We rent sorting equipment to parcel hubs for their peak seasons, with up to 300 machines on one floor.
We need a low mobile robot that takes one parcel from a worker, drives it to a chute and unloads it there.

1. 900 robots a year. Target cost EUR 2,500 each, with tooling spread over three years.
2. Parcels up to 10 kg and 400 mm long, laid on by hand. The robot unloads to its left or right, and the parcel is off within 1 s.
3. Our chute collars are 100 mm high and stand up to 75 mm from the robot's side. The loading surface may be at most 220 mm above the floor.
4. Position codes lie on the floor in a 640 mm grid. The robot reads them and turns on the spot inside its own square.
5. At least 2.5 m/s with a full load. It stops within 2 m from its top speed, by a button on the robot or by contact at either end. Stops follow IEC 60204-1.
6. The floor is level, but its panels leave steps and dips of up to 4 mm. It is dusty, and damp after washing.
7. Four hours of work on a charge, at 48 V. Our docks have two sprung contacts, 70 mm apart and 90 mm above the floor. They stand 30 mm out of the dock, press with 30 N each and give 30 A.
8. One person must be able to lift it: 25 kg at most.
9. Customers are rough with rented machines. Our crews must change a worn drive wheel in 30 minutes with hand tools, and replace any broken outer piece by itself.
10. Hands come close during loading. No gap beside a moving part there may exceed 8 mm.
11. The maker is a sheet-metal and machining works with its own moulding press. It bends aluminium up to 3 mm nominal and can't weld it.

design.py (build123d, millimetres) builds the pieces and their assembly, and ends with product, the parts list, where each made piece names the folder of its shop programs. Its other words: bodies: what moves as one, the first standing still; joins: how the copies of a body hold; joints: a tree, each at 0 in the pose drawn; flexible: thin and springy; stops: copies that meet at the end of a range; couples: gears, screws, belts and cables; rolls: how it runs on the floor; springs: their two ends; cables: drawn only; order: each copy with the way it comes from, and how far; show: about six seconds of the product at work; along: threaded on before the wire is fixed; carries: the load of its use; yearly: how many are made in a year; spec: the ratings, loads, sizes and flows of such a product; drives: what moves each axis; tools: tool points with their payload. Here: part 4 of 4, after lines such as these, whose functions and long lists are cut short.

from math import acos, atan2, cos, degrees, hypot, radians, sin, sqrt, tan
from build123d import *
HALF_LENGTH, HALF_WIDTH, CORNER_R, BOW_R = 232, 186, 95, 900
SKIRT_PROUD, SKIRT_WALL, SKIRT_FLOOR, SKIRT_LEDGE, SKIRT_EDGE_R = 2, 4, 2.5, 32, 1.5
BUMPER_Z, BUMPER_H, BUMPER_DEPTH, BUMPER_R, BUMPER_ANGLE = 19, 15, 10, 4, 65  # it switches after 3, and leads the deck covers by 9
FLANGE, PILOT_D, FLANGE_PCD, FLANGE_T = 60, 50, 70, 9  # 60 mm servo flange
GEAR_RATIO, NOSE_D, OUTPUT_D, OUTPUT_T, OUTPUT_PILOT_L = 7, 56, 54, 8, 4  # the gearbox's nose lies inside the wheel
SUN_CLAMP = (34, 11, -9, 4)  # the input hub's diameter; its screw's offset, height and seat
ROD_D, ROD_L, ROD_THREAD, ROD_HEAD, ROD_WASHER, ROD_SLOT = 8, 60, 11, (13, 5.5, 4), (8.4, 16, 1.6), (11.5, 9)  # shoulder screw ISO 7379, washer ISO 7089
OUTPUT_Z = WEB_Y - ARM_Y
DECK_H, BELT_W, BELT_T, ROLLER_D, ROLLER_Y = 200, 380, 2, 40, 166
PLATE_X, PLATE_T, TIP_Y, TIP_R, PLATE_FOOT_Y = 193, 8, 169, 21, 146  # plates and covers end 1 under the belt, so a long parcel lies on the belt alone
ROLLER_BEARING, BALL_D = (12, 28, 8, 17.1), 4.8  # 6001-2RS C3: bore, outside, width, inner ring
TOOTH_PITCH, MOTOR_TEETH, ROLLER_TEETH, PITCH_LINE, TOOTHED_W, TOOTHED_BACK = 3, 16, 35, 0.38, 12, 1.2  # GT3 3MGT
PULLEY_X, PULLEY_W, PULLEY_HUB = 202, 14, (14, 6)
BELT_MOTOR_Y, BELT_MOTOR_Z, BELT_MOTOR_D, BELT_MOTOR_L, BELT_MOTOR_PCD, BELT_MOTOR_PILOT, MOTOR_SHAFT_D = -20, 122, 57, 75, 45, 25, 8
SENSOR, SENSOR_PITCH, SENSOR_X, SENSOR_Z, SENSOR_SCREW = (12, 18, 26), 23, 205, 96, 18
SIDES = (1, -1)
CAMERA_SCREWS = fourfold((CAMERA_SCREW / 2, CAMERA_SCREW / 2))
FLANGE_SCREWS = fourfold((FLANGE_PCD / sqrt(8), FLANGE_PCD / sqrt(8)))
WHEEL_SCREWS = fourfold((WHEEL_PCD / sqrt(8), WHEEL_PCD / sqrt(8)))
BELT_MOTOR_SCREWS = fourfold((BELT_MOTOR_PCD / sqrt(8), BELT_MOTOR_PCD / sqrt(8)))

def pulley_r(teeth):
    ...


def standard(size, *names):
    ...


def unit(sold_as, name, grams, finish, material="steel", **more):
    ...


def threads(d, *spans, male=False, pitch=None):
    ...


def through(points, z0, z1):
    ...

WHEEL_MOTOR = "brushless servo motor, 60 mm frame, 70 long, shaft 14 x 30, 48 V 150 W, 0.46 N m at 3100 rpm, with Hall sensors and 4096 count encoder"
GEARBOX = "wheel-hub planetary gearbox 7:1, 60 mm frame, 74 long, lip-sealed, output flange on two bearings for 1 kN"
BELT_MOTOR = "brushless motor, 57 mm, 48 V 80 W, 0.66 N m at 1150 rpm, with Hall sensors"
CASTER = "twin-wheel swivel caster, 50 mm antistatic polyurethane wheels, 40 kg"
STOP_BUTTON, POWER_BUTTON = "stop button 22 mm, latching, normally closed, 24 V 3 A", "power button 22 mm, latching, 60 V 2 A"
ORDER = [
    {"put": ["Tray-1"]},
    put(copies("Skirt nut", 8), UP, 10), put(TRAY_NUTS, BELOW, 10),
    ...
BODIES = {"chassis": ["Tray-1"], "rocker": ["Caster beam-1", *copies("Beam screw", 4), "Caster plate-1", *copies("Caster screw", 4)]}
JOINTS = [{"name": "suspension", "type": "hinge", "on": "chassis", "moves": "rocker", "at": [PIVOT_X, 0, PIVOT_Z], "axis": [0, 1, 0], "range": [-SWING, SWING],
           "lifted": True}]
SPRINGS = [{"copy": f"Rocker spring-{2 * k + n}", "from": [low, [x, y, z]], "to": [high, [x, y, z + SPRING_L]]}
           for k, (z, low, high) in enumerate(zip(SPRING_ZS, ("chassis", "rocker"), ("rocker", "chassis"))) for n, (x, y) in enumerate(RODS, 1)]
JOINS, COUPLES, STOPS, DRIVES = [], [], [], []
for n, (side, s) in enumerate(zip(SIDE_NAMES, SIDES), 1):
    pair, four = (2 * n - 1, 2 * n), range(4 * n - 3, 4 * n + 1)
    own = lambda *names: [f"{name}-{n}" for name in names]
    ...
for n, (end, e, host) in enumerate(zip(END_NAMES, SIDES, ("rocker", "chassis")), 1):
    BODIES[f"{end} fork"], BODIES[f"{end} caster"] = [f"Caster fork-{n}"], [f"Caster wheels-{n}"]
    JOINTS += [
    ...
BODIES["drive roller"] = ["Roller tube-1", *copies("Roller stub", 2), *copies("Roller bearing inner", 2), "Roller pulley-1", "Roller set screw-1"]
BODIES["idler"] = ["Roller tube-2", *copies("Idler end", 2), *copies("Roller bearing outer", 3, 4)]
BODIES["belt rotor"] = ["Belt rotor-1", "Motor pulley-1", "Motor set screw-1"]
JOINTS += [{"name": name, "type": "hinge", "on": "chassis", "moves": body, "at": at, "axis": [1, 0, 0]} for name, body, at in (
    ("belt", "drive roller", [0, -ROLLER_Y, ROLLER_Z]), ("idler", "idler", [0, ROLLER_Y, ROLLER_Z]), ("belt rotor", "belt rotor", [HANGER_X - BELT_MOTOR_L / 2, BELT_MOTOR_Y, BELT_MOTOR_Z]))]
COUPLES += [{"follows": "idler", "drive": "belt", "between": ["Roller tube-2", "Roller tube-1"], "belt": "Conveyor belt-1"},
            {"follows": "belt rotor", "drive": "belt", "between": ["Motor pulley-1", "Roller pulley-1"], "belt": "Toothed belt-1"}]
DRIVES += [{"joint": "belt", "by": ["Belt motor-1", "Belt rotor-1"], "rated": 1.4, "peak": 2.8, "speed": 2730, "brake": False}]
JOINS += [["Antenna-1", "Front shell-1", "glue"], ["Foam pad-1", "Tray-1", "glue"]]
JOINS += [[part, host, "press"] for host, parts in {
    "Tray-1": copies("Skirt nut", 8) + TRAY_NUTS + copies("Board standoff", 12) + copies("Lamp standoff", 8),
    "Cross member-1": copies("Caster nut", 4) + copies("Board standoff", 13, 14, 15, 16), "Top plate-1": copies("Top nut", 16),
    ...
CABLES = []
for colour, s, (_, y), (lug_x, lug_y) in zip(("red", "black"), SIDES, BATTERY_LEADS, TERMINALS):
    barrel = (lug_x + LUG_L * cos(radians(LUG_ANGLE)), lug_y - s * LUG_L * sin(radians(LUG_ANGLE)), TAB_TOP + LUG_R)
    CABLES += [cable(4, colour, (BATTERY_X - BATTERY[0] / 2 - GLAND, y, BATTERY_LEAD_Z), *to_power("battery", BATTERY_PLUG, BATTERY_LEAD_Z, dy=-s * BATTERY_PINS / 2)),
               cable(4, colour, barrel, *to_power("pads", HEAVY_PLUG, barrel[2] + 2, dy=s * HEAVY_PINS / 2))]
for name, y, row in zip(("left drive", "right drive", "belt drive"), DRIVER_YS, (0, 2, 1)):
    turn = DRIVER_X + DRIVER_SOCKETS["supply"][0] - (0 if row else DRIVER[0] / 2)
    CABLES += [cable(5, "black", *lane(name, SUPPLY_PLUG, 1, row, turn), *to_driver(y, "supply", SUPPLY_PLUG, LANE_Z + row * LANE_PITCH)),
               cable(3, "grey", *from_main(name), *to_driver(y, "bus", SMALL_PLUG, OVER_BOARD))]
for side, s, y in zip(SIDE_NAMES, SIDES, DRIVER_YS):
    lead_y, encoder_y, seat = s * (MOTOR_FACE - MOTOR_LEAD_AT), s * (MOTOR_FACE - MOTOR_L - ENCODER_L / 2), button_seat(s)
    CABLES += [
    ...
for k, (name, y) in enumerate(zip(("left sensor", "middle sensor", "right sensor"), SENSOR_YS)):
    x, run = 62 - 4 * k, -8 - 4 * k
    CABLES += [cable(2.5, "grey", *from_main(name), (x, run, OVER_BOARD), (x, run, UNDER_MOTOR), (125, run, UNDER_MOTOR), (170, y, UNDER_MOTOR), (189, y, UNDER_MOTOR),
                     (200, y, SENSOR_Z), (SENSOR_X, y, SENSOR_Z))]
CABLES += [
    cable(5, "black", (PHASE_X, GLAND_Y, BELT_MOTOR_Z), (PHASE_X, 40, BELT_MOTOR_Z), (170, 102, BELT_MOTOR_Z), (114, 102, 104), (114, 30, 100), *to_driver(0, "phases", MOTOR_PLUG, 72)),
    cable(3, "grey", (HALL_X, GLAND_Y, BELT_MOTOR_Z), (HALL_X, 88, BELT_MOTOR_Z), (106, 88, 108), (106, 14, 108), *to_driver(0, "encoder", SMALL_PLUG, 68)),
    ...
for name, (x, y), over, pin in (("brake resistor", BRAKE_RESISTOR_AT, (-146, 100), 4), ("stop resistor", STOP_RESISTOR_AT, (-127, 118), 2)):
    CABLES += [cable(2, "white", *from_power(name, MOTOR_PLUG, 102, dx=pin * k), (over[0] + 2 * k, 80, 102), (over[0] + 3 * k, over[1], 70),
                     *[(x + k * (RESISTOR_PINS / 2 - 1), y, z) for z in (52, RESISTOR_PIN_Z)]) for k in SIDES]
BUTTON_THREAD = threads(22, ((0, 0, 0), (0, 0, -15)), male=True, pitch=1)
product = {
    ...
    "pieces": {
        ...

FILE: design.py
        **unit(WHEEL_MOTOR, "Wheel motor", 570, "black paint"), **unit(WHEEL_MOTOR, "Wheel rotor", 210, "steel"), **unit(WHEEL_MOTOR, "Encoder", 40, "dark grey plastic", "PA6"),
        **unit(GEARBOX, "Gearbox case", 450, "aluminium", "aluminium", threads=threads(5, *through(FLANGE_SCREWS, 0, -FLANGE_T), *through(FLANGE_SCREWS, -2 * FLANGE_T, -FLANGE_T))),
        **unit(GEARBOX, "Gearbox output", 420, "steel", threads=threads(5, *through(WHEEL_SCREWS, OUTPUT_Z, OUTPUT_Z - OUTPUT_T))),
        **unit(GEARBOX, "Gearbox input", 70, "steel", threads=threads(4, ((-0.5, *SUN_CLAMP[1:3]), (-12, *SUN_CLAMP[1:3])))),
        **unit(BELT_MOTOR, "Belt motor", 650, "black paint", threads=threads(4, *through(BELT_MOTOR_SCREWS, 0, -9))), **unit(BELT_MOTOR, "Belt rotor", 240, "steel"),
        **unit(CASTER, "Caster plate", 140, "zinc steel"), **unit(CASTER, "Caster fork", 130, "zinc steel"), **unit(CASTER, "Caster wheels", 70, "dark grey plastic", "TPU"),  # the twin wheels turn each by itself
        **unit("endless conveyor belt, antistatic PVC on polyester, 380 x 2 x 788, with two K6 guides", "Conveyor belt", 760, "#262322 rubber", "rubber"),
        **unit("toothed belt GT3 390-3MGT-12", "Toothed belt", 13, "black rubber", "rubber"),  # drawn without its teeth
        **unit("toothed pulley 3MGT, 35 teeth, bore 12", "Roller pulley", 27, "aluminium", "aluminium", threads=threads(4, ((ROLLER_BEARING[0] / 2, 0, PULLEY_W / 2), (pulley_r(ROLLER_TEETH), 0, PULLEY_W / 2)))),
        **unit("toothed pulley 3MGT, 16 teeth, bore 8, flanged", "Motor pulley", 17, "steel", threads=threads(3, ((0, -MOTOR_SHAFT_D / 2, -PULLEY_HUB[1] / 2), (0, -PULLEY_HUB[0] / 2, -PULLEY_HUB[1] / 2)))),
        **unit("lithium battery pack 48 V 10 Ah, 3C charge, with protection board, thermistor, CAN and XT90 plug", "Battery", 3200, "#24365c plastic", "ABS V0"),
        **unit("floor code reader camera, sealed, global shutter, 100 frames/s, with ring light and decoder, 12 V 2.5 W", "Camera", 70, "black paint", "aluminium", threads=threads(3, *through(CAMERA_SCREWS, 0, -7))),
        **unit("infrared time-of-flight distance sensor, 4 m, with M3 brass inserts, 5 V 0.35 W", "Distance sensor", 7, "black plastic", "ABS",
               threads=threads(3, *[((0, 0, k * SENSOR_SCREW / 2), (6, 0, k * SENSOR_SCREW / 2)) for k in SIDES])),
        **unit(STOP_BUTTON, "Stop button", 22, "black plastic", "PA6", threads=BUTTON_THREAD), **unit(STOP_BUTTON, "Stop button cap", 2, "#5c0f0c plastic", "PA6"),
        **unit(POWER_BUTTON, "Power button", 22, "black plastic", "PA6", threads=BUTTON_THREAD), **unit(POWER_BUTTON, "Power button cap", 2, "black plastic", "PA6"),
        **unit("panel nut M22 x 1", "Button nut", 4, "nickel", "brass", threads=threads(22, ((0, 0, 0), (0, 0, -3)), pitch=1)),
        **unit("self-adhesive safety edge switch 15 x 10, normally closed, 420 long, 24 V 0.5 A", "Bumper switch", 45, "black rubber", "rubber"),
        **unit("aluminium-clad brake resistor 10 ohm 25 W", "Brake resistor", 14, "gold anodised aluminium", "aluminium"),
        **unit("aluminium-clad brake resistor 2.7 ohm 25 W", "Stop resistor", 14, "gold anodised aluminium", "aluminium"),
        **unit("adhesive film antenna 2.4 GHz with U.FL lead", "Antenna", 1, "black plastic", "PET"),
        **unit("ring terminal M5, 4 mm2", "Ring terminal", 2, "tin", "copper"),
        **unit("conical spring washer DIN 6796 M5, captive on its screw", "Terminal washer", 0.7, "zinc steel", "spring steel"),  # drawn pressed flat
        **unit("wave spring washer 21 x 27 x 0.3 for a 28 mm bearing, 3 high when free", "Wave washer", 0.5, "blackened steel", "spring steel"),  # 40 N as fitted; drawn as a ring
        **unit("self-adhesive wire saddle with latch, opening 9 x 28", "Wire saddle", 2, "white plastic", "PA6"),  # drawn shut
        **unit("rubber-lined P-clip DIN 3016, 7 x 12, hole 4.5", "P-clip", 5, "zinc steel"),
        **unit("flanged compression limiter M4, 6 x 2.5", "Skirt sleeve", 0.6, "zinc steel"),
        **unit("flanged plain bush 10 x 12 x 6", "Bush", 1, "dark grey plastic", "acetal (POM)"),
        **unit("flanged button head screw ISO 7380-2 M6 x 12", "Hood screw", 4.5, "zinc steel", threads=threads(6, ((0, 0, 0), (0, 0, -12)), male=True)),
        **unit("shoulder screw ISO 7379 8 x 60, M6", "Shoulder screw", 31, "blackened steel", threads=threads(6, ((0, 0, -ROD_L), (0, 0, -ROD_L - ROD_THREAD)), male=True)),
        "E-clip": {"bought": "DIN6799 8", "flexible": True},
        **standard("BEARING 6001", "Roller bearing inner", "Roller bearing outer"), **standard("FOOT 12x3", "Buffer"), **standard("ISO7089 M8", "Rod washer"),
        **standard("RIVET 4x6.08", "Rivet"), **standard("ISO2338 4x10", "Dowel"), **standard("INSERT M4x8", "Insert"),
        **standard("CLINCH M3", "Resistor nut", "Top nut", "Window nut"), **standard("CLINCH M5", "Caster nut", "Terminal nut"),
        **standard("CLINCH M4", "Skirt nut", "Tray nut", "Fitting nut", "Bracket nut"),
        **standard("STANDOFF M3x8", "Main standoff"), **standard("STANDOFF M3x12", "Board standoff"),
        **standard("STANDOFF M4x14", "Bed standoff"), **standard("STANDOFF M4x25", "Lamp standoff"),
        # Every screw has a locking patch. Those that clamp plastic are done up lightly: 0.15 N m on the covers and the window, 0.3 on the lenses. The terminals take 3 N m.
        **standard("ISO4026 M4x8", "Roller set screw"), **standard("ISO4026 M3x4", "Motor set screw"),
        **standard("ISO4762 M3x10", "Cover screw"), **standard("ISO4762 M3x30", "Deck screw"),
        **standard("ISO4762 M4x12", "Clamp screw"), **standard("ISO4762 M4x25", "Tension screw"),
        **standard("ISO4762 M5x14", "Motor screw"), **standard("ISO4762 M5x20", "Gearbox screw", "Beam screw"),
        **standard("ISO7380 M3x6", "Board screw", "Sensor screw"), **standard("ISO7380 M3x8", "Camera screw", "Resistor screw", "Hatch screw", "Window screw"),
        **standard("ISO7380 M3x12", "Guard screw"),
        **standard("ISO7380 M4x8", "Shell screw", "Skirt screw", "Strap screw", "Mast screw", "Fitting screw", "Clip screw", "Block screw", "Pad screw", "Arch screw", "Cup screw"),
        **standard("ISO7380 M4x10", "Belt motor screw", "Bracket screw", "Lamp screw"), **standard("ISO7380 M4x12", "Pivot screw"), **standard("ISO7380 M4x16", "Bed screw"),
        **standard("ISO7380 M5x8", "Terminal screw"), **standard("ISO7380 M5x10", "Caster screw"), **standard("ISO7380 M5x12", "Wheel screw"),
        **standard("ISO7380 M6x12", "Post screw", "Base screw"),
    },
    "bodies": BODIES,
    "joins": JOINS,
    "joints": JOINTS,
    "couples": COUPLES,
    "stops": STOPS,
    "springs": SPRINGS,
    "drives": DRIVES,
    "rolls": {"along": [1, 0, 0], "wheels": [["left wheel", "Tyre-1"], ["right wheel", "Tyre-2"], ["front caster", "Caster wheels-1"], ["rear caster", "Caster wheels-2"]]},
    "tools": [{"on": "Slider bed-1", "at": [0, 0, DECK_H], "payload_kg": 10}],
    "carries": [{"on": ["Slider bed-1"], "newtons": 100}],
    "cables": CABLES,
    "order": ORDER,
    "show": [
        {"light": True, "seconds": 0.5},
        {"move": {"roll": 640}, "seconds": 1.5},
        {"move": {"belt": 1080}, "seconds": 1.5},
        {"move": {"roll": 0}, "seconds": 1.5},
        {"move": {"belt": 0}, "seconds": 1.5}],
    "spec": {"size": [2 * (HALF_LENGTH + SKIRT_PROUD + BUMPER_DEPTH), 2 * (TIP_Y + TIP_R), DECK_H], "grams": 20000, "volts": 48, "run_hours": 4,
             # The drives' peak torques, and a dock's contact. The belt's pull, 600 N, is not listed: it stays between the rollers, in the end plates
             "loads": [*[{"joint": drive["joint"], "newton_metres": drive["peak"]} for drive in DRIVES], {"on": "Charging pad-1", "newtons": 30, "way": [1, 0, 0]}]},
}
